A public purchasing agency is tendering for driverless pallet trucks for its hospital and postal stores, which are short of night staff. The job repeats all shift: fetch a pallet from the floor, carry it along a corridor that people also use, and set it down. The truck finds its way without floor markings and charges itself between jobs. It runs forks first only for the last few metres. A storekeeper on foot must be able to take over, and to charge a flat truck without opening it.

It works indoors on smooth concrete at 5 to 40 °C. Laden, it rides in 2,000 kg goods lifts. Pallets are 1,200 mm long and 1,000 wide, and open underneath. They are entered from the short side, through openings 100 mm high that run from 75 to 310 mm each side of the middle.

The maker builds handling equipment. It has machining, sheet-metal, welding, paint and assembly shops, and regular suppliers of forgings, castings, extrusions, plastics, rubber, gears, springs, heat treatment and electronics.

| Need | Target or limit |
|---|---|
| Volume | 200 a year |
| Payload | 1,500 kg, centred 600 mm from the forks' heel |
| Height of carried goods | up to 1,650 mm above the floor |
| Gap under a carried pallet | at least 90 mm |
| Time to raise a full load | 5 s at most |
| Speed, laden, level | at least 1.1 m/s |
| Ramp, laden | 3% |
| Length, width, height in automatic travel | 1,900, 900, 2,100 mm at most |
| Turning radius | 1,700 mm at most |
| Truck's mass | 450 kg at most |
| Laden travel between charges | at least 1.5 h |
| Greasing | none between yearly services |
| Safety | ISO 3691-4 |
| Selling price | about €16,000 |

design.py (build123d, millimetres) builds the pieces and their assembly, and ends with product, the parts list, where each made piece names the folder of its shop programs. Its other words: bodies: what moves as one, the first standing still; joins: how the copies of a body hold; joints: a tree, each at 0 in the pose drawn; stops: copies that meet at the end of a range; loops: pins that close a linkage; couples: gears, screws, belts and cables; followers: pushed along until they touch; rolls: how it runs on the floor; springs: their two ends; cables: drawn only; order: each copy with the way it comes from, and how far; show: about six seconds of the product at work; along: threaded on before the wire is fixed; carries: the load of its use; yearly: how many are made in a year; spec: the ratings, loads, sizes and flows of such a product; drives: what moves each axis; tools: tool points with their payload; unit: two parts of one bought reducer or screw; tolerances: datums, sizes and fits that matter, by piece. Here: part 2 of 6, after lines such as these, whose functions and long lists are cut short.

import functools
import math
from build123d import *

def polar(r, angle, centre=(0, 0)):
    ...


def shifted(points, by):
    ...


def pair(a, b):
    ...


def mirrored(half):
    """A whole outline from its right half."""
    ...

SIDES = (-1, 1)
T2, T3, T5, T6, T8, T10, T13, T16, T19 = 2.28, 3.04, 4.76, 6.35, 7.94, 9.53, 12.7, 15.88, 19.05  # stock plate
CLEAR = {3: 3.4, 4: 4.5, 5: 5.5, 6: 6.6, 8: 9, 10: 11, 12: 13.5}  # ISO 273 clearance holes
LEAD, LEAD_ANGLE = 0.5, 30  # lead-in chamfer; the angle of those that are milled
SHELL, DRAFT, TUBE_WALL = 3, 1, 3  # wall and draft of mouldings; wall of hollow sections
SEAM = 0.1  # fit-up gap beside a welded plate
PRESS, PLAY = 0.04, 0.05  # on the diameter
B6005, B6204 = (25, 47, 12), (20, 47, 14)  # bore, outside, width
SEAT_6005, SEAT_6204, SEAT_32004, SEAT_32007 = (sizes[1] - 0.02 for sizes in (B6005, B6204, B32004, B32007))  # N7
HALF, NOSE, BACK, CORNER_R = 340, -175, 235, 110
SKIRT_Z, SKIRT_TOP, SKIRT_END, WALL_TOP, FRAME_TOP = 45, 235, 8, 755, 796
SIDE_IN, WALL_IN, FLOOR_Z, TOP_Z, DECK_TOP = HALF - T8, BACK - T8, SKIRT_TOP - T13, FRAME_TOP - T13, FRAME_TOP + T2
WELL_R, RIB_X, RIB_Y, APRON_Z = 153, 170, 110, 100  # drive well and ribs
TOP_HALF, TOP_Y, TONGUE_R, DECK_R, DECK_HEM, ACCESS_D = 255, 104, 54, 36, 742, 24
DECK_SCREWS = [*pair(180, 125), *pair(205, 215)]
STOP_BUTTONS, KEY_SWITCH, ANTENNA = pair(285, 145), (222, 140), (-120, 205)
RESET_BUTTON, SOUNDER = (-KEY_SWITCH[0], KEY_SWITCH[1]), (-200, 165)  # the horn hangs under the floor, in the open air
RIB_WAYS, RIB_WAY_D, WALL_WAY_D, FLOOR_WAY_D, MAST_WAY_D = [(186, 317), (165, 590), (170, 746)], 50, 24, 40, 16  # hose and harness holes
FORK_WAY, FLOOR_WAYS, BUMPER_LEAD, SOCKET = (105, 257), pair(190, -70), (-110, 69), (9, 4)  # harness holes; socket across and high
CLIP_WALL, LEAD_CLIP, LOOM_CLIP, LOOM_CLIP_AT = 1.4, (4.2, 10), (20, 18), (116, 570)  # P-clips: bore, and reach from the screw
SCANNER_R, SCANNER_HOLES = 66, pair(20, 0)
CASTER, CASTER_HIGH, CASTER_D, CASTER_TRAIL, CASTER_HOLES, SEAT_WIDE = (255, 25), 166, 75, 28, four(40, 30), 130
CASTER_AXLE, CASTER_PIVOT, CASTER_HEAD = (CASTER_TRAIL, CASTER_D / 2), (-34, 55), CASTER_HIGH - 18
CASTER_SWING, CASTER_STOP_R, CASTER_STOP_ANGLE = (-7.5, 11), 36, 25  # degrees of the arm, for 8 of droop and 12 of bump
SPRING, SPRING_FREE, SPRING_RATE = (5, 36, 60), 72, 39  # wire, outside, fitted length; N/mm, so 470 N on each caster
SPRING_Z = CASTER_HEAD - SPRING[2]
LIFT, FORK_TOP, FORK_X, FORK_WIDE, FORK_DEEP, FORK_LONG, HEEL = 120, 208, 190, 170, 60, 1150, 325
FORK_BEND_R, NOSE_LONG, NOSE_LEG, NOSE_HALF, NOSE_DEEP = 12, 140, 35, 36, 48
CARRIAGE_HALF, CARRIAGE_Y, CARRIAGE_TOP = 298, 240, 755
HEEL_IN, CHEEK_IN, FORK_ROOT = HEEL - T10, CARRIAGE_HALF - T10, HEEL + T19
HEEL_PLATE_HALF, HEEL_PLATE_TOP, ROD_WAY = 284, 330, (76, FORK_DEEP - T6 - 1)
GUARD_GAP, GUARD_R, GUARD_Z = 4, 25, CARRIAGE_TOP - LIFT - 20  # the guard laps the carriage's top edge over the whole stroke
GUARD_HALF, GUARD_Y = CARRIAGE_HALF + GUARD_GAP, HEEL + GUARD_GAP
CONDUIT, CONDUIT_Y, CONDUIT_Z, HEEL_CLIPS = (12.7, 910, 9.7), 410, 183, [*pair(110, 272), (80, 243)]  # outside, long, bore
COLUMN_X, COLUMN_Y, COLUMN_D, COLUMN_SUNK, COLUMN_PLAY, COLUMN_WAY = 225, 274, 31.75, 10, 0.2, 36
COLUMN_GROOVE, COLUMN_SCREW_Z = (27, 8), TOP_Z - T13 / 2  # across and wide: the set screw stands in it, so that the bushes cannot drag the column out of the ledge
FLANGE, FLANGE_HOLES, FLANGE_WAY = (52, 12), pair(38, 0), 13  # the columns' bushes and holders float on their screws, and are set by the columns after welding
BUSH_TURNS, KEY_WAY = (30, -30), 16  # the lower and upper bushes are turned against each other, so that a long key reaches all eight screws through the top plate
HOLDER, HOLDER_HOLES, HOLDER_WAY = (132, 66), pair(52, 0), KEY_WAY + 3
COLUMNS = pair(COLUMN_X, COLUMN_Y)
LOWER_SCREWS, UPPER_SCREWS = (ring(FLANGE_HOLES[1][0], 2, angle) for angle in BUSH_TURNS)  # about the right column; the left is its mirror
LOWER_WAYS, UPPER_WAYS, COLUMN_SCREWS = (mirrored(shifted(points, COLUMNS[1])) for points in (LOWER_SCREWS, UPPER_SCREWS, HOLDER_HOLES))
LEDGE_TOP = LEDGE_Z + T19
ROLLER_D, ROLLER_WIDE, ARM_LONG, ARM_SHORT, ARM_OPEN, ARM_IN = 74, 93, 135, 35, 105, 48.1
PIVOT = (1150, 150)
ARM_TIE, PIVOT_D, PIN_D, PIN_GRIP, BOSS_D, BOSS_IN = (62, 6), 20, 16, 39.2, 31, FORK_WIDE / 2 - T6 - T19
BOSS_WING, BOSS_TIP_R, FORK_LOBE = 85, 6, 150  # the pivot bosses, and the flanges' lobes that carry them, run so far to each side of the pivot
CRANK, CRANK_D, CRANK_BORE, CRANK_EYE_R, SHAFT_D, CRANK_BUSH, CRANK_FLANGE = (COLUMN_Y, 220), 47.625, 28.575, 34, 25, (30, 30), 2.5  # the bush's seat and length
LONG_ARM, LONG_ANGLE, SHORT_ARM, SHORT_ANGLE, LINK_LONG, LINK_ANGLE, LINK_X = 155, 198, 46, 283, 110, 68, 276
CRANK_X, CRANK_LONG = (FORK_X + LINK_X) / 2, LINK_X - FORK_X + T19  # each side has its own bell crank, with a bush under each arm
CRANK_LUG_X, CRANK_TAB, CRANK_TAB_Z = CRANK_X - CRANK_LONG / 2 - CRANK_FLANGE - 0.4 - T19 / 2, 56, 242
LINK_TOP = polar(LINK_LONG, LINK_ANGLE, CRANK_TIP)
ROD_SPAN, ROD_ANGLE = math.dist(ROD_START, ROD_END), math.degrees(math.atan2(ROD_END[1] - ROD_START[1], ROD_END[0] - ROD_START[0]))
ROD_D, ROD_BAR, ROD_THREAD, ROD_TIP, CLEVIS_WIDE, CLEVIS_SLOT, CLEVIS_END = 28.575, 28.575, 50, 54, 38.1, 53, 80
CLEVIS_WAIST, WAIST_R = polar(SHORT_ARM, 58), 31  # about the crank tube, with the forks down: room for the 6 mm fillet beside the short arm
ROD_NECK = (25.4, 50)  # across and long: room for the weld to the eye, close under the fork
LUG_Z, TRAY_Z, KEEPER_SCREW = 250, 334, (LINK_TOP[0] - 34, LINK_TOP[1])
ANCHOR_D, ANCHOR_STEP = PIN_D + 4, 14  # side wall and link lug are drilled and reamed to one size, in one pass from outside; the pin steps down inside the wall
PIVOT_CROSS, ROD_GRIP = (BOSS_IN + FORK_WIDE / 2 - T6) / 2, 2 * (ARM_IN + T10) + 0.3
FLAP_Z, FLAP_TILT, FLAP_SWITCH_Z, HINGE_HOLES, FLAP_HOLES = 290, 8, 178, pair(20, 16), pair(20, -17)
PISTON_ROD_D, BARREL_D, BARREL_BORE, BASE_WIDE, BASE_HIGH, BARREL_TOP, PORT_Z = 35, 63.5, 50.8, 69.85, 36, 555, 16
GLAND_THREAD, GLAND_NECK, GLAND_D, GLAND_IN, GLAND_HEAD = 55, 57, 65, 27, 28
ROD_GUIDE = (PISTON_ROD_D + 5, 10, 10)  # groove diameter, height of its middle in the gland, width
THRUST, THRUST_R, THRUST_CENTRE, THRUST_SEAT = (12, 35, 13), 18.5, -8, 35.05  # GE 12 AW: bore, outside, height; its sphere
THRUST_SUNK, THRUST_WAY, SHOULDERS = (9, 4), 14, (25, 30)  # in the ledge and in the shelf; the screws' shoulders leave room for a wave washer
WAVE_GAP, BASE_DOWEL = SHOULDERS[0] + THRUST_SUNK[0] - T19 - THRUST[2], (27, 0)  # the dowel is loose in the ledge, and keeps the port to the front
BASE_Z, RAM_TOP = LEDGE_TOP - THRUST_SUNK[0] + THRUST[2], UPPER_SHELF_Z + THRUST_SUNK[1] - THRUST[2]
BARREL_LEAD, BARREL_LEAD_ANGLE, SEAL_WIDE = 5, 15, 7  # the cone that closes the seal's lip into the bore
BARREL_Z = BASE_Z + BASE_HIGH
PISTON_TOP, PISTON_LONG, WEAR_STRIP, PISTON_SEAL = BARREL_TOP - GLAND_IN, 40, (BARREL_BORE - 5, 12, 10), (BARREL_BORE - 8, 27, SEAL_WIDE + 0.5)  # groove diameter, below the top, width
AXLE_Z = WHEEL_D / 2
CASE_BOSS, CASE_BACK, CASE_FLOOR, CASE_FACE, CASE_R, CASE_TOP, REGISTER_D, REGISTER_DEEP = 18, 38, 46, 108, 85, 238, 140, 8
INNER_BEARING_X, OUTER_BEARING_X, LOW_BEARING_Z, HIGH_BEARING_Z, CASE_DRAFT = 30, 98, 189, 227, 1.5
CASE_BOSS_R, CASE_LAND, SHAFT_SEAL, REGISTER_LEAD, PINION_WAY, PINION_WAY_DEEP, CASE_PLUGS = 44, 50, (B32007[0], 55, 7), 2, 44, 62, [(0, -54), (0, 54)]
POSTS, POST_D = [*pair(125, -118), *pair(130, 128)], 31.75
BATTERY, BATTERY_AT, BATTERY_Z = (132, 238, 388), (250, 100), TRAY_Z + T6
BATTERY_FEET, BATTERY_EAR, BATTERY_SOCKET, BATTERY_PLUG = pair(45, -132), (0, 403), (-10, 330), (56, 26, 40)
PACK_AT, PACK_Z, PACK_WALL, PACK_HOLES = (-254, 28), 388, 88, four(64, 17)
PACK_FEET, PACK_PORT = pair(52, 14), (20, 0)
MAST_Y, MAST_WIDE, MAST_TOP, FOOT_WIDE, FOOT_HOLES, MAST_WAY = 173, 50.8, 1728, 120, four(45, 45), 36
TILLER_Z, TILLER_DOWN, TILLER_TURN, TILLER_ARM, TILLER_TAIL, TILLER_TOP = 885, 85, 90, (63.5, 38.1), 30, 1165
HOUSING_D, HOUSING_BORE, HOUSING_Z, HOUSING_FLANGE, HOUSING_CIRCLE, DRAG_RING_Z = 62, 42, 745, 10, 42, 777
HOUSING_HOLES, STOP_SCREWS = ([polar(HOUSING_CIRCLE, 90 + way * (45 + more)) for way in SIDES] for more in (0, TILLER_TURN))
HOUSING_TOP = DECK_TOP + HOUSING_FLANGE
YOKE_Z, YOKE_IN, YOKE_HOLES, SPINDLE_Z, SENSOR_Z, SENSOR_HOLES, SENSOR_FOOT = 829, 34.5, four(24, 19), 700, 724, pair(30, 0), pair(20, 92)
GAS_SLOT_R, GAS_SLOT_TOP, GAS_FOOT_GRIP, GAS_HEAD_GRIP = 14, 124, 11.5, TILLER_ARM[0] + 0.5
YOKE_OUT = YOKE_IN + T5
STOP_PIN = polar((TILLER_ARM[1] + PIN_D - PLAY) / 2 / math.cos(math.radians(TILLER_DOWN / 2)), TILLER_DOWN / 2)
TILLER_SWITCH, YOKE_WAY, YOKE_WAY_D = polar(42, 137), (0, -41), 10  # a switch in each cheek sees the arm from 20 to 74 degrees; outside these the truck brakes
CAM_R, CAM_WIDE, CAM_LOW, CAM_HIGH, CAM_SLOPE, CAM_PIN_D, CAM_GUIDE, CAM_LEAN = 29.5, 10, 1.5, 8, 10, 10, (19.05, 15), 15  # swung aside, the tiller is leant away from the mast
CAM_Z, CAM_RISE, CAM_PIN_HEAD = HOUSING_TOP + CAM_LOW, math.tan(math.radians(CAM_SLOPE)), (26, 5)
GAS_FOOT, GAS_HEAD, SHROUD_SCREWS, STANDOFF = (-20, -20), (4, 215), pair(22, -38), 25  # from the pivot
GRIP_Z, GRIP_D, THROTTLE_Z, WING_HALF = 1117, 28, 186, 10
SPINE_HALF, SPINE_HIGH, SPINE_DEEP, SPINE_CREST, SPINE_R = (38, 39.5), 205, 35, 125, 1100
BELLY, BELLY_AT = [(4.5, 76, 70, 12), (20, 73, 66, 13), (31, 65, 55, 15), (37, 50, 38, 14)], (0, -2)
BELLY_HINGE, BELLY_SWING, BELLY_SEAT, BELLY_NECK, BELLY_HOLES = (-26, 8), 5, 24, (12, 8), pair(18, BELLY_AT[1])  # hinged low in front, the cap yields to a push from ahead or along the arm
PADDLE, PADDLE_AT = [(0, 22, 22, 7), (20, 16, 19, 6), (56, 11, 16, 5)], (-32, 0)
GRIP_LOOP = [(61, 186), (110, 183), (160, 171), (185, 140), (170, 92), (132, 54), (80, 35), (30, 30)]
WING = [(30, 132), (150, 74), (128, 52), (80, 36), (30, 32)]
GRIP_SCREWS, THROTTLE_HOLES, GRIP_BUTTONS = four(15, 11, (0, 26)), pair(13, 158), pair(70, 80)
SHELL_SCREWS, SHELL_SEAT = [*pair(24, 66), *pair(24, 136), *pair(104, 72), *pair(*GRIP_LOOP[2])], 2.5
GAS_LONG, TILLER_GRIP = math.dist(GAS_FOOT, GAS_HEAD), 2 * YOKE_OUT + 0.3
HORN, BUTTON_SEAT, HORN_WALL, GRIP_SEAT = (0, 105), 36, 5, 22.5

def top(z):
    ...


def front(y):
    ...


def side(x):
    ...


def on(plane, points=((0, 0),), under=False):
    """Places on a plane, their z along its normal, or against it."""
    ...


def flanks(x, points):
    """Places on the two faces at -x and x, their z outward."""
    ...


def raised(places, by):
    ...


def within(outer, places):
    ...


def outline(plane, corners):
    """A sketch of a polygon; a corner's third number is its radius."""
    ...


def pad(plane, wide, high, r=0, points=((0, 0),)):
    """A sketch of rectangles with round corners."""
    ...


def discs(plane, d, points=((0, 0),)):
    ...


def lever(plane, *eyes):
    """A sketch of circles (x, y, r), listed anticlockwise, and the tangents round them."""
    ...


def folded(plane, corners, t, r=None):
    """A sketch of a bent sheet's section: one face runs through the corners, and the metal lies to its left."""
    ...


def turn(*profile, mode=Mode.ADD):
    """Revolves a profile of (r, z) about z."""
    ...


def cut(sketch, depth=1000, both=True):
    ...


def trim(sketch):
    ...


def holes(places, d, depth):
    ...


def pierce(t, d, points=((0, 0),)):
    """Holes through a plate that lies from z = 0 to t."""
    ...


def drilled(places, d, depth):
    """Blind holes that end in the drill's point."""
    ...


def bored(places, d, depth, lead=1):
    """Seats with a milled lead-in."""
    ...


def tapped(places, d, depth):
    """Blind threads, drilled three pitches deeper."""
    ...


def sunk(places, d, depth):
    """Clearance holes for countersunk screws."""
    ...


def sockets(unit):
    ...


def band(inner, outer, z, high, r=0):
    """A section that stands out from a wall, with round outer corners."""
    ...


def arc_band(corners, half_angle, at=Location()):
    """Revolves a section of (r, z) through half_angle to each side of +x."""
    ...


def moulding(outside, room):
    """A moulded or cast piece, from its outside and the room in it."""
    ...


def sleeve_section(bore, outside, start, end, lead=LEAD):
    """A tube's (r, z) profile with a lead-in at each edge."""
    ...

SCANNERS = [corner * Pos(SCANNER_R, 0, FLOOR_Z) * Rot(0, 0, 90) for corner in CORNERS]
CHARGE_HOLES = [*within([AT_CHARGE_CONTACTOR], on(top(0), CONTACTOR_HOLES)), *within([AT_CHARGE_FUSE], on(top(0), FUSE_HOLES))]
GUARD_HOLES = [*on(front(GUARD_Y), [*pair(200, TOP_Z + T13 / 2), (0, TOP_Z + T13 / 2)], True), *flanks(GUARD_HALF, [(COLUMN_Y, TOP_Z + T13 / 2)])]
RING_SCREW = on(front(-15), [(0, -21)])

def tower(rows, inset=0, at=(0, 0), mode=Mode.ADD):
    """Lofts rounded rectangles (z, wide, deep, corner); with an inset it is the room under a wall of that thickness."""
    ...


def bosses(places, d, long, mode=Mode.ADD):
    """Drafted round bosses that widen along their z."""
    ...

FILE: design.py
def make_tiller_arm():
    wide, deep = TILLER_ARM
    with BuildPart() as part:
        extrude(pad(top(-TILLER_TAIL), wide, deep, 2 * TUBE_WALL), amount=TILLER_TOP - TILLER_Z + TILLER_TAIL)
        cut(pad(top(0), wide - 2 * TUBE_WALL, deep - 2 * TUBE_WALL, TUBE_WALL))
        cut(lever(front(-deep / 2), (0, -TILLER_TAIL, GAS_SLOT_R), (0, GAS_SLOT_TOP, GAS_SLOT_R)), TUBE_WALL)  # way for the gas spring
        holes(flanks(wide / 2, [(0, 0)]), 25, TUBE_WALL)
        holes(flanks(wide / 2, [GAS_HEAD]), 8.1, TUBE_WALL)
        holes(on(front(deep / 2), shifted(GRIP_SCREWS, (0, GRIP_Z - TILLER_Z)), True), CLEAR[5], TUBE_WALL)
    return part.part


def make_grip_nut_plate():
    with BuildPart() as part:
        extrude(pad(top(0), 46, 40, 4, [(0, (GRIP_SCREWS[0][1] + GRIP_SCREWS[-1][1]) / 2)]), amount=T6)
        pierce(T6, 5, GRIP_SCREWS)
    return part.part


@functools.cache
def head_body(inset):
    """The tiller head's skin, or what lies so far inside it."""
    (x, z), end = WING[0], GRIP_LOOP[0][0] + 1 + inset
    with BuildPart() as spine:
        extrude(outline(front(0), mirrored([(SPINE_HALF[0] - inset, inset, 10 - inset), (SPINE_HALF[1] - inset, SPINE_HIGH - inset, 10 - inset)])), amount=40, taper=2 * DRAFT)
        trim(discs(side(0), 2 * (SPINE_R - inset), [(SPINE_R - SPINE_DEEP, SPINE_CREST)]))
        fillet(spine.faces().sort_by(Axis.Y)[0].edges(), 7 - inset)
        mirror(about=Plane.XZ)
    with BuildPart() as wing:
        extrude(outline(front(0), [(x, z - 1.1 * inset), (WING[1][0], WING[1][1] - 1.1 * inset), *WING[2:]]), amount=WING_HALF - inset, taper=3)
        fillet(wing.faces().sort_by(Axis.Y)[0].edges().sort_by(Axis.Z)[-1], 6 - inset)
        mirror(about=Plane.XZ)
    with BuildPart() as part:
        with BuildLine(front(0)) as loop:
            Spline(*GRIP_LOOP, tangents=[(1, 0), (-1, 0)])
        sweep(discs(side(GRIP_LOOP[0][0]).rotated((30, 0, 0)).shift_origin((GRIP_LOOP[0][0], 0, THROTTLE_Z)), GRIP_D - 2 * inset), loop.line)
        cut(outline(top(THROTTLE_Z), [(50, -20), (end + 1, -20), (end, 0), (end + 1, 20), (50, 20)]), 20)
        add(wing.part)
        mirror(about=Plane.YZ)
        add(spine.part)
    return part.part


def belly_neck(plane, play=0):
    """A sketch of the belly switch's neck, which the two shells close round."""
    wide, deep = (size + play for size in BELLY_NECK)
    return outline(plane, mirrored([(wide, -deep, 3), (wide + 0.3, 0), (wide, deep, 3)]))


def head_forms(back):
    """The outside of the front or the back shell, and the room in it."""
    inward = lambda y, points: on(front(y), points, back)
    wide, deep = TILLER_ARM[0] / 2 + 0.3, TILLER_ARM[1] / 2 + 0.2
    with BuildPart() as outside:
        add(head_body(0))
        if back:
            bosses(on(front(BUTTON_SEAT), [HORN]), 23, 3)
            holes(inward(BUTTON_SEAT, [HORN]), 16.2, HORN_WALL + 1)
            holes(inward(WING_HALF, GRIP_BUTTONS), 16.2, SHELL + 1)
            for y, points, d, screw in ((SHELL_SEAT, SHELL_SCREWS, 7.2, 3.9), (GRIP_SEAT, GRIP_SCREWS, 10.4, CLEAR[5])):
                bosses(inward(y, points), d, 40, Mode.SUBTRACT)
                holes(inward(y, points), screw, 4)
        split(bisect_by=front(0), keep=Keep.BOTTOM if back else Keep.TOP)
    with BuildPart() as room:
        add(head_body(SHELL))
        split(bisect_by=front(0), keep=Keep.BOTTOM if back else Keep.TOP)
        bosses(inward(0, SHELL_SCREWS), 11.6 if back else 7.4, 40, Mode.SUBTRACT)
        if back:
            bosses(inward(TILLER_ARM[1] / 2, GRIP_SCREWS), 15, 20, Mode.SUBTRACT)
            bosses(inward(12, THROTTLE_HOLES), 7.4, 30, Mode.SUBTRACT)
            bosses(inward(BUTTON_SEAT - HORN_WALL, [HORN]), 25, 3, Mode.SUBTRACT)
            extrude(discs(front(11), 2.8, THROTTLE_HOLES), amount=-17)
        else:
            for x, z in SHELL_SCREWS[:4]:
                extrude(discs(front(0), 3, [(x, z)]), amount=SPINE_DEEP - SHELL - (z - SPINE_CREST) ** 2 / (2 * SPINE_R), taper=0.55)
            extrude(discs(front(0), 2.8, SHELL_SCREWS[4:]), amount=7.8)
        extrude(outline(top(-1), mirrored([(wide, -deep, 6), (wide + 0.5, 0), (wide, deep, 6)])), amount=13)
        extrude(discs(side(0), 9.2, [(0, THROTTLE_Z)]), amount=SPINE_HALF[1] + 1, both=True)
        extrude(belly_neck(top(SPINE_HIGH - 5), 0.1), amount=6)
        split(bisect_by=front(0), keep=Keep.BOTTOM if back else Keep.TOP)
    return outside.part, room.part


def make_head_front():
    return moulding(*head_forms(False))


def make_head_back():
    return moulding(*head_forms(True))


def belly_forms():
    with BuildPart() as outside:
        tower(BELLY, at=BELLY_AT)
    with BuildPart() as room:
        tower(BELLY, 2.5, BELLY_AT)
        bosses(on(top(BELLY_SEAT), BELLY_HOLES), 6, 12, Mode.SUBTRACT)
        extrude(discs(top(BELLY_SEAT - 1), 2.4, BELLY_HOLES), amount=BELLY[-1][0] - BELLY_SEAT - 1.5, taper=0.55)
    return outside.part, room.part


def make_belly_button():
    return moulding(*belly_forms())


def wing_forms():
    with BuildPart() as outside:
        turn((0, 0), (22, 0), (21.6, 10, 4), (17, 20, 4), (0, 20))
        tower(PADDLE, at=PADDLE_AT)
        tower([(0, 24, 17, 4), (16, 23, 16, 4)], at=(-19, 0))
    with BuildPart() as room:
        turn((6.4, 0), (19.5, 0), (19.1, 9.4, 2), (15.4, 17.5, 2), (6.7, 17.5))
        tower(PADDLE, 2.5, PADDLE_AT)
        tower([(0, 24, 17, 4), (16, 23, 16, 4)], 2.5, (-19, 0))
        with BuildSketch(top(0)):
            Circle(4.2)
            Rectangle(10, 6.4, mode=Mode.INTERSECT)
        extrude(amount=17, taper=0.55)
    return outside.part, room.part


def make_throttle_wing():
    return moulding(*wing_forms())


def make_tiller_housing():
    """Its sloping collar is the cam that lifts the cam pin as the tiller swings aside."""
    high = HOUSING_TOP - HOUSING_Z
    seat, r, width, collar = SEAT_6005 / 2, HOUSING_D / 2, B6005[2], CAM_R + CAM_WIDE / 2
    slope = [(y, high + CAM_LOW + (CAM_R - y) * CAM_RISE) for y in (collar + 1, -collar)]
    with BuildPart() as part:
        turn((seat + LEAD, 0), (r - 1, 0), (r, 1), (r, high - HOUSING_FLANGE), (50, high - HOUSING_FLANGE), (50, high - 1), (49, high), (collar, high), (collar, high + CAM_HIGH), (seat + LEAD, high + CAM_HIGH),
             (seat + LEAD, high), (seat, high - LEAD), (seat, high - width), (HOUSING_BORE / 2 + 0.8, high - width), (HOUSING_BORE / 2, high - width - 2), (HOUSING_BORE / 2, width), (seat, width), (seat, LEAD))
        cut(outline(side(0), [*slope, (collar + 1, slope[1][1])]))
        sunk(on(top(high), HOUSING_HOLES), 6, HOUSING_FLANGE)
        holes(on(top(high), STOP_SCREWS), CLEAR[8], HOUSING_FLANGE)
    return part.part


def make_cam_pin():
    """Greased, it rides on the cam, and its head stops the tail of the tiller's arm."""
    r, rim, head = (CAM_PIN_D - PLAY) / 2, CAM_PIN_HEAD[0] / 2, TILLER_Z - TILLER_TAIL - 0.2 - CAM_Z
    with BuildPart() as part:
        turn((0, CAM_RISE), (1, CAM_RISE), (r, r * CAM_RISE), (r, head - CAM_PIN_HEAD[1]), (rim, head - CAM_PIN_HEAD[1]), (rim, head - LEAD), (rim - LEAD, head), (0, head))
    return part.part


def make_cam_guide():
    with BuildPart() as part:
        turn(*sleeve_section(CAM_PIN_D, CAM_GUIDE[0], 0, CAM_GUIDE[1]))
    return part.part


def make_tiller_spindle():
    head, shoulder, seat, high = YOKE_Z - 11 - SPINDLE_Z, HOUSING_TOP - SPINDLE_Z, HOUSING_Z + 1 - SPINDLE_Z, YOKE_Z - SPINDLE_Z
    with BuildPart() as part:
        turn((6, 0), (9.5, 0), (10, LEAD), (10, seat - 18), (11, seat - 18), (12, seat - 17), (12, seat - 3), (10.8, seat - 3), (10.8, seat), (12, seat), (12.5, seat + LEAD),
             (12.5, shoulder), (15.5, shoulder), (15.5, head), (37.5, head), (37.5, high - 1), (36.5, high), (7.5, high), (6, high - 1.5))
        holes(on(top(high), YOKE_HOLES), 6, high - head)
        holes(on(top(high), [(0, CAM_R)]), CAM_PIN_D + 1, high - head)
    return part.part


def make_spindle_spacer():
    """Its greased O-ring drags in the housing, so that the tiller stays where it is left."""
    bore = B6005[0] + 0.4
    with BuildPart() as part:
        turn(*sleeve_section(bore, 31, HOUSING_Z + B6005[2], HOUSING_TOP - B6005[2]))
        turn(*band(15, HOUSING_BORE / 2 - 0.2, DRAG_RING_Z, 12))
        turn(*band(HOUSING_BORE / 2 - 2.5, HOUSING_BORE / 2, DRAG_RING_Z, 4), mode=Mode.SUBTRACT)
    return part.part


def make_yoke_base():
    with BuildPart() as part:
        extrude(pad(top(0), 2 * YOKE_OUT + 12, 96, 8, [(0, 7)]), amount=T5)
        pierce(T5, 22)
        pierce(T5, CLEAR[6], YOKE_HOLES)
        pierce(T5, CAM_PIN_D + 1, [(0, CAM_R)])
    return part.part


def make_swivel_lug():
    """Its hollow ends meet the heads of the stop screws."""
    with BuildPart() as part:
        arc_band(band(38, 52, T19 / 2, T19), 40, at=Rot(0, 0, 90))
        pierce(T19, 13, HOUSING_HOLES)
    return part.part


def make_yoke_cheek():
    foot = YOKE_Z + T5 - TILLER_Z
    with BuildPart() as part:
        extrude(outline(top(0), [(-36, foot), (42, foot), (42, 40, 14), (-45, 41, 13)]), amount=T5)
        pierce(T5, PIN_D, [(0, 0), STOP_PIN])
        pierce(T5, 12, [TILLER_SWITCH])  # M12 x 1
        pierce(T5, 11, [GAS_FOOT])
        pierce(T5, YOKE_WAY_D, [YOKE_WAY])
        pierce(T5, 4, SHROUD_SCREWS)
    return part.part


def make_gas_lug():
    drop = TILLER_Z + GAS_FOOT[1] - YOKE_Z - T5
    with BuildPart() as part:
        extrude(outline(top(0), [(-13, -drop), (9, -drop), (9, 9, 8), (-9, 9, 8)]), amount=T6)
        pierce(T6, 6)
    return part.part


def make_tiller_boss():
    with BuildPart() as part:
        turn(*sleeve_section(20, 24.9, 0, 19))
    return part.part


def gas_eye(z):
    extrude(discs(side(0), 14, [(0, z)]), amount=5, both=True)
    holes(on(side(5), [(0, z)]), 8.1, 10)


def make_gas_rod():
    with BuildPart() as part:
        turn((0, 5), (3, 5), (3, 128), (6, 128), (6, 136), (0, 136))
        gas_eye(0)
    return part.part


def make_gas_tube():
    with BuildPart() as part:
        turn((3.05, 124), (7.5, 124), (7.5, GAS_LONG - 18), (3, GAS_LONG - 14), (3, GAS_LONG - 5), (0, GAS_LONG - 5), (0, GAS_LONG - 24), (6.05, GAS_LONG - 24), (6.05, 127), (3.05, 127))
        gas_eye(GAS_LONG)
    return part.part


def make_sensor_bracket():
    rise = TOP_Z - SENSOR_Z
    with BuildPart() as part:
        extrude(folded(side(0), [(-30, 0), (64, 0), (64, rise - T3), (104, rise - T3)], T3), amount=38, both=True)
        pierce(T3, 32)
        pierce(T3, 3, SENSOR_HOLES)
        holes(on(top(rise), SENSOR_FOOT), CLEAR[5], T3)
    return part.part


def make_angle_sensor():
    with BuildPart() as part:
        extrude(lever(top(0), (-30, 0, 6), (0, -1, 25), (30, 0, 6), (0, 1, 25)), amount=-3)
        turn(*sleeve_section(30.2, 50, -18, -1))
        holes(on(top(0)), 30.2, 3)
        holes(on(top(0), SENSOR_HOLES), CLEAR[3], 3)
        sockets("angle")
    return part.part


def make_angle_ring():
    with BuildPart() as part:
        turn(*sleeve_section(20.04, 30, -24, 0))
        holes(RING_SCREW, 3, 6)
    return part.part


def make_throttle():
    with BuildPart() as part:
        extrude(pad(front(12), 38, 26, 3, [(0, THROTTLE_Z - 2)]), amount=24)
        extrude(pad(front(12), 38, 30, 3, [(0, THROTTLE_Z - 20)]), amount=3)
        holes(on(front(9), THROTTLE_HOLES), 3.9, 3)
        holes(on(side(20), [(0, THROTTLE_Z)]), 8.1, 40)
        holes(on(side(6), [(0, THROTTLE_Z)]), 16.2, 12)
    return part.part


def make_throttle_shaft():
    with BuildPart() as part:
        turn((0, -57), (4, -57), (4, -5.9), (8, -5.9), (8, 5.9), (4, 5.9), (4, 57), (0, 57))
        for way in SIDES:
            cut(pad(top(way * 57), 10, 2, points=[(0, -4), (0, 4)]), 17)
    return part.part


def make_belly_switch():
    (y, z), swing = BELLY_HINGE, math.radians(BELLY_SWING)
    stop = z + (BELLY_SEAT - 3 - z) / math.cos(swing) - (16 - y) * math.tan(swing)
    with BuildPart() as part:
        extrude(pad(side(0), 10, z + 4.5, points=[(y, (z + 5.5) / 2)]), amount=26, both=True)
        cut(pad(top(3), 40, 20, points=[(0, y)]), 20, False)
        extrude(discs(side(0), 4, [BELLY_HINGE]), amount=26, both=True)
        extrude(pad(top(0), 28, 16 - y, points=[(0, (16 + y) / 2)]), amount=3)
        extrude(pad(top(0), 20, 14, points=[(0, 9)]), amount=stop)
        extrude(belly_neck(top(0)), amount=-SHELL - 0.5)
        extrude(pad(top(-SHELL - 0.5), 29, 24, 3), amount=-3)
    return part.part


def make_belly_rocker():
    y, z = BELLY_HINGE
    with BuildPart() as part:
        extrude(outline(side(0), [(y - 5, 3), (y - 3, 3), (y + 5, 5), (y + 12, BELLY_SEAT - 1), (y + 2, BELLY_SEAT - 1), (y - 5, z + 5)]), amount=19.9, both=True)
        extrude(pad(top(BELLY_SEAT), 46, 42, 3, [(0, -3)]), amount=-3)
        cut(discs(side(0), 4.1, [BELLY_HINGE]))
        holes(on(top(BELLY_SEAT), BELLY_HOLES), 3.2, 3)
    return part.part


def make_grip_button():
    with BuildPart() as part:
        turn((0, -10), (8, -10), (8, 0), (10, 0), (10, 2), (7, 2), (7, 5, 2), (0, 5))
    return part.part


# Inside the drive frame


def make_floor():
    x = SIDE_IN - SEAM
    with BuildPart() as part:
        extrude(outline(top(0), mirrored([(x, NOSE + T8, CORNER_R - T8), (x, WALL_IN, 12)])), amount=T13)
        cut(pad(top(0), 46, 230, 10, pair(LINK_X, WALL_IN)))
        pierce(T13, 2 * WELL_R)
        pierce(T13, FLOOR_WAY_D, FLOOR_WAYS)
        pierce(T13, CLEAR[12], POSTS)
        pierce(T13, 8, shifted(PACK_FEET, PACK_AT))
        holes(raised(CHARGE_HOLES, -FLOOR_Z), 4, T13)
        holes([place * Pos(x, y, T13 - FLOOR_Z) for place in SCANNERS for x, y in SCANNER_HOLES], CLEAR[4], T13)
    return part.part


def make_rib():
    with BuildPart() as part:
        extrude(outline(top(0), [(RIB_Y, SKIRT_TOP), (WALL_IN, SKIRT_TOP), (WALL_IN, TOP_Z), (RIB_Y, TOP_Z)]), amount=T8)
        pierce(T8, RIB_WAY_D, RIB_WAYS)
        pierce(T8, 4, [LOOM_CLIP_AT])
    return part.part


def make_top_plate():
    rim = [(TONGUE_R, -TONGUE_R, TONGUE_R - 1), (TONGUE_R, TOP_Y), (TOP_HALF, TOP_Y, 6), (TOP_HALF, WALL_IN - 10, 6), (GUARD_HALF, WALL_IN - 10, 6), (GUARD_HALF, GUARD_Y, GUARD_R + 1)]
    with BuildPart() as part:
        extrude(outline(top(0), mirrored(rim)), amount=T13)
        pierce(T13, HOUSING_D + 0.3)
        pierce(T13, MAST_WAY, [(0, MAST_Y), KEY_SWITCH, RESET_BUTTON])
        pierce(T13, ACCESS_D, [ANTENNA, (0, COLUMN_Y)])
        pierce(T13, COLUMN_WAY, COLUMNS)
        pierce(T13, FLANGE_WAY, COLUMN_SCREWS)
        pierce(T13, KEY_WAY, [*LOWER_WAYS, *UPPER_WAYS])
        pierce(T13, 8, [*shifted(FOOT_HOLES, (0, MAST_Y)), *STOP_SCREWS])
        pierce(T13, 6, [*HOUSING_HOLES, *DECK_SCREWS])
        pierce(T13, 5, SENSOR_FOOT)
        tapped(within([Pos(0, 0, -TOP_Z)], GUARD_HOLES), 5, 10)
    return part.part


def make_column_holder():
    wide, deep = HOLDER
    with BuildPart() as part:
        extrude(pad(top(0), wide, deep, 10), amount=T13)
        bored(on(top(T13)), COLUMN_D + PLAY, T13)
        pierce(T13, 10, HOLDER_HOLES)
        pierce(T13, HOLDER_WAY, [*LOWER_SCREWS, *UPPER_SCREWS])
        holes(on(front(deep / 2), [(0, T13 / 2)], True), 6, deep / 2)
    return part.part


def make_guard():
    """It shuts the gap over the carriage, which the lift closes."""
    with BuildPart() as part:
        extrude(folded(top(GUARD_Z), [(-GUARD_HALF, BACK + 1), (-GUARD_HALF, GUARD_Y), (GUARD_HALF, GUARD_Y), (GUARD_HALF, BACK + 1)], T2, GUARD_R), amount=FRAME_TOP - GUARD_Z)
        holes(raised(GUARD_HOLES, T2), CLEAR[5], T2)
    return part.part


def hole_plug(d):
    r = d / 2
    with BuildPart() as part:
        turn((r - 2, -T13 - 2), (r - 0.5, -T13 - 2), (r + 0.6, -T13), (r, -T13), (r, 0), (r + 3, 0), (r + 3, 2, 1), (0, 2), (0, 0), (r - 2, 0))
    return part.part

def make_ledge():
    with BuildPart() as part:
        extrude(outline(top(0), mirrored([(TOP_HALF, BACK), (TOP_HALF, HEEL_IN - 6, 12)])), amount=T19)
        bored(on(top(T19), COLUMNS), COLUMN_D + COLUMN_PLAY, COLUMN_SUNK)
        bored(on(top(T19), [(0, COLUMN_Y)]), THRUST_SEAT, THRUST_SUNK[0])
        pierce(T19, THRUST_WAY, [(0, COLUMN_Y)])
        pierce(T19, CLEAR[6], shifted([BASE_DOWEL], (0, COLUMN_Y)))
    return part.part


def make_link_lug():
    y, z = LINK_TOP
    with BuildPart() as part:
        extrude(outline(top(0), [(WALL_IN - y, LUG_Z - z), (WALL_IN - y, TRAY_Z - z), (36, TRAY_Z - z), (-22, 14, 20), (-22, LUG_Z - z, 20)]), amount=T19)
        pierce(T19, ANCHOR_D)
    return part.part


def make_caster_seat():
    half, high = SEAT_WIDE / 2, FLOOR_Z - CASTER_HIGH
    with BuildPart() as part:
        extrude(folded(front(0), [(-half, high), (-half, 0), (half, 0), (half, high)], T8), amount=50, both=True)
        pierce(T8, 8, CASTER_HOLES)
    return part.part


def make_battery_tray():
    inner, outer, rear = RIB_X + T8 - BATTERY_AT[0], SIDE_IN - SEAM - BATTERY_AT[0], WALL_IN - BATTERY_AT[1]
    with BuildPart() as part:
        extrude(folded(front(0), [(outer, T6), (inner, T6), (inner, -36)], T6), amount=160, both=True)
        trim(outline(top(0), [(inner, -146), (outer, -146, 20), (outer, rear, 12), (inner, rear)]))
        pierce(T6, 6, BATTERY_FEET)
    return part.part


def make_pack_bracket():
    wall, rise = PACK_WALL - PACK_AT[1], PACK_Z - SKIRT_TOP
    with BuildPart() as part:
        extrude(folded(side(0), [(-6, 0), (wall + T8, 0), (wall + T8, rise + 32)], T8), amount=75, both=True)
        pierce(T8, CLEAR[8], PACK_FEET)
        holes(on(front(wall), shifted(PACK_HOLES, (0, rise))), 8, T8)
        holes(on(front(wall), shifted([PACK_PORT], (0, rise))), 30, T8)
    return part.part


def make_caster_plate():
    with BuildPart() as part:
        extrude(pad(top(CASTER_HIGH), 100, 80, 8), amount=-4)
        turn(*shifted([(0, -4), (9.5, -4), (9.5, -0.1), (8, -0.1), (8, 6.1), (30, 6.1), (30, 14), (0, 14)], (0, CASTER_HEAD)))
        holes(on(top(CASTER_HIGH), CASTER_HOLES), CLEAR[8], 4)
    return part.part


def make_caster_fork():
    with BuildPart() as part:
        extrude(outline(side(0), [(-30, CASTER_HEAD), (-48, 42, 12), (14, 52, 12), (30, CASTER_HEAD)]), amount=26.5, both=True)
        cut(pad(side(0), 400, 400), 22.5)
        extrude(pad(top(CASTER_HEAD), 53, 80, points=[(0, 10)]), amount=4)
        extrude(discs(top(CASTER_HEAD), 64), amount=6)
        extrude(discs(top(CASTER_HEAD), SPRING[1] - 2 * SPRING[0] - 2, [(0, CASTER_TRAIL)]), amount=-5)
        cut(discs(top(0), 16.1))
        cut(discs(side(0), 10.1, [CASTER_PIVOT]))
        with BuildSketch(side(0)) as slot:
            SlotArc(CenterArc(CASTER_PIVOT, CASTER_STOP_R, CASTER_STOP_ANGLE + CASTER_SWING[0], CASTER_SWING[1] - CASTER_SWING[0], mode=Mode.PRIVATE), 8.06)
        cut(slot.sketch)
    return part.part


def make_caster_arm():
    with BuildPart() as part:
        extrude(lever(side(0), (*CASTER_PIVOT, 10), (*CASTER_AXLE, 12), (CASTER_TRAIL, SPRING_Z - 13, 12)), amount=22, both=True)
        extrude(discs(side(0), 8, [polar(CASTER_STOP_R, CASTER_STOP_ANGLE, CASTER_PIVOT)]), amount=27, both=True)
        cut(pad(side(0), 400, 400), 18)
        extrude(pad(top(SPRING_Z), 44, 40, points=[(0, CASTER_TRAIL)]), amount=-5)
        extrude(discs(top(SPRING_Z), SPRING[1] - 2 * SPRING[0] - 2, [(0, CASTER_TRAIL)]), amount=5)
        extrude(discs(side(0), 10, [CASTER_PIVOT]), amount=27, both=True)
        extrude(discs(side(0), 12, [CASTER_AXLE]), amount=22, both=True)
    return part.part


def make_caster_spring():
    return round_bar(SPRING[1], SPRING[2], SPRING[1] - 2 * SPRING[0])


def make_caster_wheel():
    with BuildPart() as part:
        turn((6.04, -17.5), (12, -17.5), (14, -12), (27, -12), (29, -17.5), (CASTER_D / 2, -17.5, 4), (CASTER_D / 2, 17.5, 4), (29, 17.5), (27, 12), (14, 12), (12, 17.5), (6.04, 17.5))
    return part.part


def make_scanner():
    with BuildPart() as part:
        extrude(pad(top(0), 60, 60, 6), amount=-54)
        turn((0, -54), (27, -54), (23, -86, 4), (0, -86))
        holes(on(top(0), SCANNER_HOLES), 4, 10)
        sockets("scanner")
    return part.part


def make_horn():
    with BuildPart() as part:
        turn((0, -7), (4, -7), (4, 0), (14, 0), (14, 8), (36, 14), (36, 36, 3), (22, 36), (20, 32), (0, 32))
        sockets("horn")
    return part.part


def barrel_sensor(d, long):
    """A threaded sensor with its face on z = 0."""
    with BuildPart() as part:
        turn((0, 0), (d / 2 - 1, 0), (d / 2, -1), (d / 2, 8 - long), (4, 6 - long), (4, -long), (0, -long))
    return part.part


def p_clip(bore, reach):
    """Its screw stands on z; the cable runs along x."""
    r = bore / 2 + CLIP_WALL
    with BuildPart() as part:
        extrude(discs(side(0), 2 * r, [(reach, r)]), amount=5, both=True)
        extrude(pad(top(0), 10, reach + 5, points=[(0, (reach - 5) / 2)]), amount=2 * CLIP_WALL)
        cut(discs(side(0), bore, [(reach, r)]))
        pierce(2 * CLIP_WALL, CLEAR[4])
    return part.part


# Forks and linkage


def crank_slots(plane):
    return pad(plane, T19 + 2 * SEAM, CRANK_TAB + 2 * SEAM, points=pair(CRANK_LUG_X, CRANK_TAB_Z))


def make_carriage():
    low = FORK_TOP - FORK_DEEP
    with BuildPart() as part:
        extrude(folded(top(low), [(CARRIAGE_HALF, CARRIAGE_Y), (CARRIAGE_HALF, HEEL), (-CARRIAGE_HALF, HEEL), (-CARRIAGE_HALF, CARRIAGE_Y)], T10), amount=CARRIAGE_TOP - low)
        cut(pad(front(HEEL), ROD_WAY[0], 2 * ROD_WAY[1], 6, pair(FORK_X, low)), T10)
        cut(crank_slots(front(HEEL)), T10)
        holes(flanks(CARRIAGE_HALF, [CRANK]), SHAFT_D, T10)
        holes(on(front(HEEL_IN), HEEL_CLIPS), 4, T10)
        holes(on(front(HEEL_IN), [(0, FLAP_SWITCH_Z)]), 16, T10)
    return part.part


def make_heel_plate():
    """It takes the forks' bending moment across to the carriage's cheeks."""
    low = FORK_TOP - FORK_DEEP
    with BuildPart() as part:
        extrude(outline(top(0), mirrored([(HEEL_PLATE_HALF, low), (HEEL_PLATE_HALF, HEEL_PLATE_TOP, 20)])), amount=T19)
        cut(pad(top(0), ROD_WAY[0], 2 * ROD_WAY[1], 6, pair(FORK_X, low)))
        cut(crank_slots(top(0)))
        pierce(T19, 12, [(0, FLAP_SWITCH_Z)])  # M12 x 1
        tapped(on(top(T19), shifted(HINGE_HOLES, (0, FLAP_Z))), 4, 10)
    return part.part


def make_crank_lug():
    """It bears the crank's shaft beside the push rod; its tab is welded through carriage and heel plate."""
    web, end, low, high = HEEL_IN - CRANK[0], FORK_ROOT - CRANK[0], CRANK_TAB_Z - CRANK_TAB / 2 - CRANK[1], CRANK_TAB_Z + CRANK_TAB / 2 - CRANK[1]
    with BuildPart() as part:
        extrude(outline(top(0), [(-32, -23, 20), (10, -23), (web, -16), (web, low), (end, low), (end, high), (20, high), (-32, 22, 20)]), amount=T19)
        pierce(T19, SHAFT_D)
    return part.part


def shelf_end():
    x, y = CHEEK_IN - SEAM, HEEL_IN - COLUMN_Y
    return [(x, CARRIAGE_Y + 2 - COLUMN_Y), (x, y, 14)]


def make_upper_shelf():
    with BuildPart() as part:
        extrude(outline(top(0), mirrored(shelf_end())), amount=T19)
        pierce(T19, COLUMN_WAY, pair(COLUMN_X, 0))
        pierce(T19, 10, shifted(UPPER_WAYS, (0, -COLUMN_Y)))
        pierce(T19, KEY_WAY, shifted(LOWER_WAYS, (0, -COLUMN_Y)))
        bored(on(top(0), under=True), THRUST_SEAT, THRUST_SUNK[1])
        pierce(T19, THRUST_WAY)
    return part.part


def make_lower_shelf():
    near, far = shelf_end()
    with BuildPart() as part:
        extrude(outline(top(0), [(40, near[1], 10), near, far, (40, far[1])]), amount=T19)
        pierce(T19, COLUMN_WAY, [(COLUMN_X, 0)])
        pierce(T19, 10, shifted(LOWER_SCREWS, (COLUMN_X, 0)))
    return part.part


def make_fork():
    half, end = FORK_WIDE / 2, FORK_LONG - NOSE_LONG
    y, z = PIVOT[0] - FORK_ROOT, PIVOT[1] - FORK_TOP
    flat, lobe = half - T6 - FORK_BEND_R, z - 20
    with BuildPart() as part:
        extrude(folded(front(0), [(half, lobe), (half, 0), (-half, 0), (-half, lobe)], T6, FORK_BEND_R), amount=-end)
        trim(outline(side(0), [(0, 0), (0, -FORK_DEEP), (y - FORK_LOBE, -FORK_DEEP), (y - 20, lobe, 20), (y + 20, lobe, 20), (y + FORK_LOBE, -FORK_DEEP), (end - 50, -FORK_DEEP), (end, -NOSE_DEEP), (end, 0)]))
        extrude(outline(top(0), mirrored([(flat - 1, end), (flat - 1, end + 8), (half - 3, end + 8, 2), (half - 3, end + NOSE_LEG - 2), (NOSE_HALF - 4, FORK_LONG, 16)])), amount=-T6)
        cut(outline(top(0), mirrored([(28, y - 10, 8), (44, y + 45, 20), (44, y + 125, 20), (28, y + 180, 8)])), T6)
        holes(flanks(half, [(y, z)]), PIVOT_D, T6)
    return part.part


def make_fork_nose():
    """Its legs are butt-welded to the fork's flanges, and ground flush."""
    half, knee = FORK_WIDE / 2, NOSE_LEG - NOSE_LONG
    with BuildPart() as part:
        extrude(folded(top(-T6), [(half, -NOSE_LONG), (half, knee), (NOSE_HALF, -3), (-NOSE_HALF, -3), (-half, knee), (-half, -NOSE_LONG)], T6, FORK_BEND_R), amount=T6 - NOSE_DEEP)
        holes(on(front(-3), [(0, -(NOSE_DEEP + T6) / 2)], True), 18, T6)  # M18 x 1
    return part.part


def make_pivot_boss():
    """Welded all round with a 4 mm fillet, its wings spread the pin's bending moment along the fork's flange."""
    with BuildPart() as part:
        extrude(lever(top(0), (-BOSS_WING, 0, BOSS_TIP_R), (0, 0, BOSS_D / 2), (BOSS_WING, 0, BOSS_TIP_R), (0, 0, BOSS_D / 2)), amount=T19)
        pierce(T19, PIVOT_D)
        holes(on(front(-BOSS_D), [(0, T19 / 2)]), 5, 2 * BOSS_D)
    return part.part


def make_arm_cheek():
    rod = polar(ARM_SHORT, ARM_OPEN)
    with BuildPart() as part:
        extrude(lever(top(0), (0, 0, 19), (ARM_LONG, 0, 20), (*rod, 14)), amount=T10)
        pierce(T10, PIVOT_D + 4)
        pierce(T10, PIVOT_D, [(ARM_LONG, 0)])
        pierce(T10, PIN_D, [rod])
        holes(on(front(-25), [(ARM_LONG, T10 / 2)]), 5, 50)
    return part.part


def round_bar(d, long, bore=0):
    with BuildPart() as part:
        extrude(discs(top(0), d), amount=long)
        if bore:
            pierce(long, bore)
    return part.part


def make_conduit():
    return round_bar(*CONDUIT)


def make_conduit_bush():
    r = CONDUIT[2] / 2 + 0.2
    with BuildPart() as part:
        turn((2.5, -8), (r - LEAD, -8), (r, -7), (r, 0), (6, 0), (6, 2), (2.5, 2, 1))
    return part.part


def make_arm_tie():
    return round_bar(22.225, 2 * ARM_IN)


def plain_pin(d, half, cross):
    """A pin about z = 0, with a cross hole for a spring pin."""
    with BuildPart() as part:
        turn((0, -half), (d / 2 - 1, -half), (d / 2, 1 - half), (d / 2, half - 1), (d / 2 - 1, half), (0, half))
        holes(on(front(-d), [(0, cross)]), 5, 2 * d)
    return part.part


def make_pivot_pin():
    return plain_pin(PIVOT_D - PLAY, FORK_WIDE / 2, PIVOT_CROSS)


def make_roller_axle():
    return plain_pin(PIVOT_D - 0.01, ARM_IN + T10 + 4, ARM_IN + T10 / 2)


def clip_pin(grip):
    """A headed pin, its shank toward -z, with a groove for DIN 6799 12."""
    r, end = (PIN_D - PLAY) / 2, -grip - 4.5
    with BuildPart() as part:
        turn((0, end), (r - 1, end), (r, end + 1), (r, -grip - 1.5), (6, -grip - 1.5), (6, -grip), (r, -grip), (r, 0), (11, 0), (11, 2.5), (10.5, 3), (0, 3))
    return part.part


def make_link_pin():
    return clip_pin(PIN_GRIP)


def make_rod_pin():
    return clip_pin(ROD_GRIP)


def make_tiller_pin():
    return clip_pin(TILLER_GRIP)


def make_anchor_pin():
    """Its thick end fills the side wall's hole."""
    r, thick, end = (PIN_D - PLAY) / 2, (ANCHOR_D - PLAY) / 2, LINK_X - 24 - HALF
    with BuildPart() as part:
        turn((0, end), (r - 1, end), (r, end + 1), (r, -ANCHOR_STEP), (thick, 4 - ANCHOR_STEP), (thick, 0), (5, 0), (5, 5), (thick, 5), (thick, 8), (thick - 1, 9), (0, 9))
    return part.part


def make_keeper():
    reach = LINK_TOP[0] - KEEPER_SCREW[0]
    with BuildPart() as part:
        extrude(pad(top(0), reach + 28, 30, 6, [(-reach / 2, 0)]), amount=T5)
        cut(lever(top(0), (0, 0, 5.2), (30, 0, 5.2)))
        pierce(T5, CLEAR[6], [(-reach, 0)])
    return part.part


def bush(bore, seat, long, flange_d=0, flange=0):
    """A PTFE-lined bush below z = 0, its flange above. Pressed in, its bore closes by the interference."""
    a, b = bore / 2, (seat + PRESS) / 2
    rim = [(b, 0), (flange_d / 2, 0), (flange_d / 2, flange)] if flange else [(b, -0.4), (b - 0.4, 0)]
    with BuildPart() as part:
        turn((a + 0.4, -long), (b - 0.4, -long), (b, 0.4 - long), *rim, (a + 0.4, flange), (a, flange - 0.4), (a, 0.4 - long))
    return part.part


def make_pin_bush():
    return bush(PIN_D + PRESS, PIN_D + 4, 19)


def make_pivot_bush():
    return bush(PIVOT_D + PRESS, PIVOT_D + 4, 9.5, 30, 1.5)


def make_crank_bush():
    return bush(SHAFT_D + PRESS, *CRANK_BUSH, 38, CRANK_FLANGE)


def make_column_bush():
    """Its ball insert, which lines itself up with the column, is drawn as one with the housing"""
    deep, thick = FLANGE
    with BuildPart() as part:
        extrude(lever(top(0), (FLANGE_HOLES[0][0], 0, 14), (0, -0.5, deep / 2), (FLANGE_HOLES[1][0], 0, 14), (0, 0.5, deep / 2)), amount=thick)
        extrude(discs(top(0), deep - 4), amount=26)
        bored(on(top(26)), COLUMN_D + 0.06, 26)
        pierce(thick, FLANGE_WAY - 1, FLANGE_HOLES)
    return part.part


def make_roller():
    half, seat = ROLLER_WIDE / 2, SEAT_6204 / 2
    with BuildPart() as part:
        turn((seat, -half), (ROLLER_D / 2, -half, 3), (ROLLER_D / 2, half, 3), (seat, half), (seat, half - B6204[2]), (20, half - B6204[2]), (20, B6204[2] - half), (seat, B6204[2] - half))
    return part.part


def make_push_rod():
    """It resists buckling to 63 kN; at the relief pressure, a load 100 off centre puts 49 kN on it."""
    long, neck = ROD_SPAN - ROD_TIP - ROD_BAR / 2, ROD_NECK[0] / 2
    with BuildPart() as part:
        turn((0, 0), (8.8, 0), (10, 1.2), (10, ROD_THREAD - 4), (8.8, ROD_THREAD - 4), (8.8, ROD_THREAD), (ROD_D / 2, ROD_THREAD),  # M20 x 1.5
             (ROD_D / 2, long - ROD_NECK[1] - 6), (neck, long - ROD_NECK[1]), (neck, long), (0, long))
    return part.part


def make_rod_eye():
    with BuildPart() as part:
        extrude(pad(top(0), ROD_BAR, ROD_BAR), amount=ARM_IN - 0.5, both=True)
        holes(on(top(ARM_IN)), PIN_D + 4, 2 * ARM_IN)
    return part.part


def make_clevis():
    with BuildPart() as part:
        extrude(pad(side(-14), ROD_BAR, CLEVIS_WIDE), amount=CLEVIS_END + 14)
        cut(pad(front(0), 2 * CLEVIS_SLOT, 20, 6.35))
        cut(discs(top(0), 2 * WAIST_R, [(CLEVIS_WAIST[0], way * CLEVIS_WAIST[1]) for way in SIDES]))
        holes(on(top(CLEVIS_WIDE / 2)), PIN_D, CLEVIS_WIDE)
        holes(on(side(CLEVIS_END)), 20, CLEVIS_END - CLEVIS_SLOT + 5)  # M20 x 1.5
    return part.part


def make_crank_tube():
    with BuildPart() as part:
        extrude(discs(top(0), CRANK_D), amount=CRANK_LONG / 2, both=True)
        cut(discs(top(0), CRANK_BORE))
        bored([*on(top(CRANK_LONG / 2)), *on(top(-CRANK_LONG / 2), under=True)], CRANK_BUSH[0], CRANK_BUSH[1] + 1)
    return part.part


def make_long_arm():
    with BuildPart() as part:
        extrude(lever(top(0), (0, 0, CRANK_EYE_R), (LONG_ARM, 0, 20)), amount=T19)
        pierce(T19, CRANK_D + 2 * SEAM)
        pierce(T19, PIN_D + 4, [(LONG_ARM, 0)])
    return part.part


def make_short_arm():
    with BuildPart() as part:
        extrude(lever(top(0), (0, 0, CRANK_EYE_R), (SHORT_ARM, 0, 19)), amount=T19)
        pierce(T19, CRANK_D + 2 * SEAM)
        pierce(T19, PIN_D + 4, [(SHORT_ARM, 0)])
    return part.part


def make_link():
    with BuildPart() as part:
        extrude(lever(top(0), (0, 0, 18), (LINK_LONG, 0, 18)), amount=T10)
        pierce(T10, PIN_D, [(0, 0), (LINK_LONG, 0)])
    return part.part


def tapped_shaft(d, long, thread):
    with BuildPart() as part:
        turn((0, 0), (d / 2 - 1, 0), (d / 2, 1), (d / 2, long - 1), (d / 2 - 1, long), (0, long))
        tapped([*on(top(long)), *on(top(0), under=True)], thread, 22)
    return part.part


def make_crank_shaft():
    return tapped_shaft(SHAFT_D - PLAY, CARRIAGE_HALF - CRANK_LUG_X + T19 / 2, 10)


def make_column():
    """Either end takes an eye, to draw it out upward."""
    foot = LEDGE_TOP - COLUMN_SUNK
    with BuildPart() as part:
        add(tapped_shaft(COLUMN_D, FRAME_TOP - 0.5 - foot, 10))
        turn(*band(COLUMN_GROOVE[0] / 2, COLUMN_D / 2, COLUMN_SCREW_Z - foot, COLUMN_GROOVE[1]), mode=Mode.SUBTRACT)
    return part.part


def make_hinge_leaf():
    with BuildPart() as part:
        extrude(pad(top(-6), 60, 20, points=[(0, 16)]), amount=2)
        for way in SIDES:
            extrude(outline(side(way * 12), [(-4.5, -6), (6, -6), (6, 4.5, 4), (-4.5, 4.5, 4)]), amount=way * 18)
        extrude(discs(side(0), 4), amount=12, both=True)
        holes(on(top(-4), HINGE_HOLES), CLEAR[4], 2)
    return part.part


def make_hinge_flap():
    with BuildPart() as part:
        extrude(pad(top(2), 60, 19, points=[(0, -16.5)]), amount=3)
        extrude(outline(side(0), [(-8, 2), (-4, -4, 3), (4, -4, 3), (4, 5, 3), (-8, 5)]), amount=11.9, both=True)
        holes(on(side(12)), 4.1, 24)
        holes(on(top(5), FLAP_HOLES), 3, 3)
    return part.part


def make_flap():
    with BuildPart() as part:
        extrude(folded(side(0), [(-8, 5 + T2), (-134, 5 + T2), (-134, -6)], T2), amount=70, both=True)
        holes(on(top(5 + T2), FLAP_HOLES), CLEAR[3], T2)
    return part.part


# Lift cylinder


def make_cylinder_base():
    with BuildPart() as part:
        extrude(pad(top(0), BASE_WIDE, BASE_WIDE), amount=BASE_HIGH)
        tapped(on(top(0), under=True), 10, 19)
        drilled(on(top(0), [BASE_DOWEL], True), 6, 14)
        tapped(on(front(-BASE_WIDE / 2), [(0, PORT_Z)]), 14, 12)  # M14 x 1.5 port, ISO 9974
        drilled(on(top(BASE_HIGH), [(0, -20)]), 5, BASE_HIGH - PORT_Z - 2)
    return part.part


def make_barrel():
    high, mouth, thread, bore = BARREL_TOP - BARREL_Z, GLAND_NECK / 2, GLAND_THREAD / 2, BARREL_BORE / 2
    cone = [(bore + BARREL_LEAD * math.tan(math.radians(BARREL_LEAD_ANGLE)), high - 34), (bore, high - 34 - BARREL_LEAD)]
    with BuildPart() as part:
        turn((bore, 0), (BARREL_D / 2, 0), (BARREL_D / 2, high), (mouth + 0.8, high), (mouth, high - 2), (mouth, high - 10), (thread, high - 10),
             (thread, high - 30), (thread + 0.3, high - 30), (thread + 0.3, high - 34), *cone)  # M55 x 1.5
        holes(on(front(-BARREL_D / 2), [(0, high - 32)]), 2.5, 6)  # vent of the rod side
    return part.part


def make_gland():
    bore, neck, thread = PISTON_ROD_D / 2 + 0.25, GLAND_NECK / 2 - 0.04, GLAND_THREAD / 2
    with BuildPart() as part:
        turn((bore + LEAD, -GLAND_IN), (thread - 1.2, -GLAND_IN), (thread, 1.2 - GLAND_IN), (thread, -13), (thread - 1.2, -13), (thread - 1.2, -9.5), (neck, -9.5), (neck, 0),
             (GLAND_D / 2, 0), (GLAND_D / 2, GLAND_HEAD - 1), (GLAND_D / 2 - 1, GLAND_HEAD), (bore + LEAD, GLAND_HEAD), (bore, GLAND_HEAD - LEAD), (bore, LEAD - GLAND_IN))
        turn(*band(GLAND_NECK / 2 - 2, GLAND_NECK / 2, -5, 3.2), mode=Mode.SUBTRACT)
        turn(*band(17, 20.5, 22, 4), mode=Mode.SUBTRACT)
        turn(*band(bore, ROD_GUIDE[0] / 2, *ROD_GUIDE[1:]), mode=Mode.SUBTRACT)
        drilled(flanks(GLAND_D / 2, [(0, 12)]), 6, 6)
    return part.part


def make_piston_rod():
    foot, high, land, r = BARREL_Z + LIFT - PISTON_TOP, RAM_TOP - PISTON_TOP, BARREL_BORE / 2 - 0.2, PISTON_ROD_D / 2
    with BuildPart() as part:
        turn((0, foot), (11, foot), (12, foot + 1), (12, -PISTON_LONG), (land - 1, -PISTON_LONG), (land, 1 - PISTON_LONG), (land, 0), (r, 0), (r, high - 4), (r - 1.5, high), (0, high))
        for d, below, wide in (WEAR_STRIP, PISTON_SEAL):
            turn(*band(d / 2, land, -below - wide / 2, wide), mode=Mode.SUBTRACT)
        tapped(on(top(high)), 10, 20)
    return part.part


def make_wear_strip():
    d, below, wide = WEAR_STRIP
    with BuildPart() as part:
        turn(*band(d / 2, BARREL_BORE / 2 - 0.02, -below - wide / 2, wide - 0.3))
    return part.part


def make_rod_guide():
    d, z, wide = ROD_GUIDE
    with BuildPart() as part:
        turn(*band(PISTON_ROD_D / 2 + 0.02, d / 2, z, wide - 0.3))
    return part.part


def make_thrust_ball():
    with BuildPart() as part:
        extrude(discs(top(0), THRUST[1] - 3), amount=THRUST[2])
        with Locations((0, 0, THRUST_CENTRE)):
            Sphere(THRUST_R, mode=Mode.INTERSECT)
        cut(discs(top(0), THRUST[0]))
    return part.part


def make_thrust_seat():
    with BuildPart() as part:
        turn(*sleeve_section(19.5, THRUST[1], 4, THRUST[2]))
        with Locations((0, 0, THRUST_CENTRE)):
            Sphere(THRUST_R + 0.02, mode=Mode.SUBTRACT)
    return part.part


def shoulder_screw(long):
    """ISO 7379, its shoulder seated on z = 0."""
    r, head = (THRUST[0] - PLAY) / 2, long + 9
    with BuildPart() as part:
        turn((0, -16), (4.2, -16), (5, -15.2), (5, 0), (r, 0), (r, long), (9, long), (9, head - 1), (8, head), (0, head))
        with BuildSketch(top(head)):
            RegularPolygon(3, 6, major_radius=False)
        extrude(amount=-5, mode=Mode.SUBTRACT)
    return part.part


def lip_seal(bore, outside, wide, flare=0):
    """A U-section seal, open toward -z; its outer lip stands out by the flare until it is fitted."""
    a, b = bore / 2, outside / 2
    with BuildPart() as part:
        turn((a, 0), (a + 1, 0), (a + 1.2, wide / 2), (b - 1.2, wide / 2), (b - 1 + flare, 0), (b + flare, 0), (b + flare, wide / 2), (b, wide), (a + 0.5, wide), (a, wide / 2))
    return part.part


def make_hose_adapter():
    with BuildPart() as part:
        with BuildSketch():
            RegularPolygon(9.5, 6, major_radius=False)
        extrude(amount=7)
        turn((0, -11), (7, -11), (7, 20), (0, 20))
        holes(on(top(20)), 6, 31)
    return part.part


def make_power_pack():
    wall = PACK_WALL - PACK_AT[1]
    with BuildPart() as part:
        extrude(pad(top(0), 108, 108, 4), amount=28, both=True)
        extrude(pad(front(wall), 148, 56, 4), amount=10)
        turn((0, -132), (52, -132, 12), (52, -28), (0, -28))
        turn((0, 28), (49, 28), (49, 170), (45, 174), (45, 196, 8), (0, 196))
        extrude(discs(front(-54), 34, [(-22, 0)]), amount=44)
        extrude(discs(front(-54), 20, [(28, 0)]), amount=24)
        extrude(pad(front(-44), 46, 56, 8, [(0, 110)]), amount=40)
        extrude(discs(front(wall), 16, [PACK_PORT]), amount=-14)
        holes(on(front(wall - 10), PACK_HOLES), CLEAR[8], 10)
        sockets("pack")
    return part.part


# Drive unit. The pieces on the wheel's axle have their z along it.


def bevel_case_forms(stock=0):
    """The casting's outside and its chamber, with stock on the faces that are machined."""
    slope, face, neck = math.tan(math.radians(CASE_DRAFT)), CASE_FACE + stock, CASE_TOP - AXLE_Z
    shrunk = lambda z: (CASE_FACE - z) * slope
    with BuildPart() as part:
        turn((0, CASE_BOSS - stock), (CASE_BOSS_R - shrunk(CASE_BOSS - stock), CASE_BOSS - stock), (CASE_BOSS_R - shrunk(CASE_BACK), CASE_BACK, 3), (CASE_R - shrunk(CASE_BACK), CASE_BACK, 5), (CASE_R - shrunk(face), face), (0, face))
        loft([outline(top(z), mirrored([(46 - shrunk(z), 40), (46 - shrunk(z), neck + stock - (shrunk(z) - shrunk(CASE_BACK)) * bool(stock))])) for z in (CASE_BACK, face)], ruled=True)
    with BuildPart() as chamber:
        turn((0, CASE_FLOOR), (68.5 - shrunk(CASE_FLOOR), CASE_FLOOR, 3), (68.5 - shrunk(face), face), (0, face))
    return part.part, chamber.part
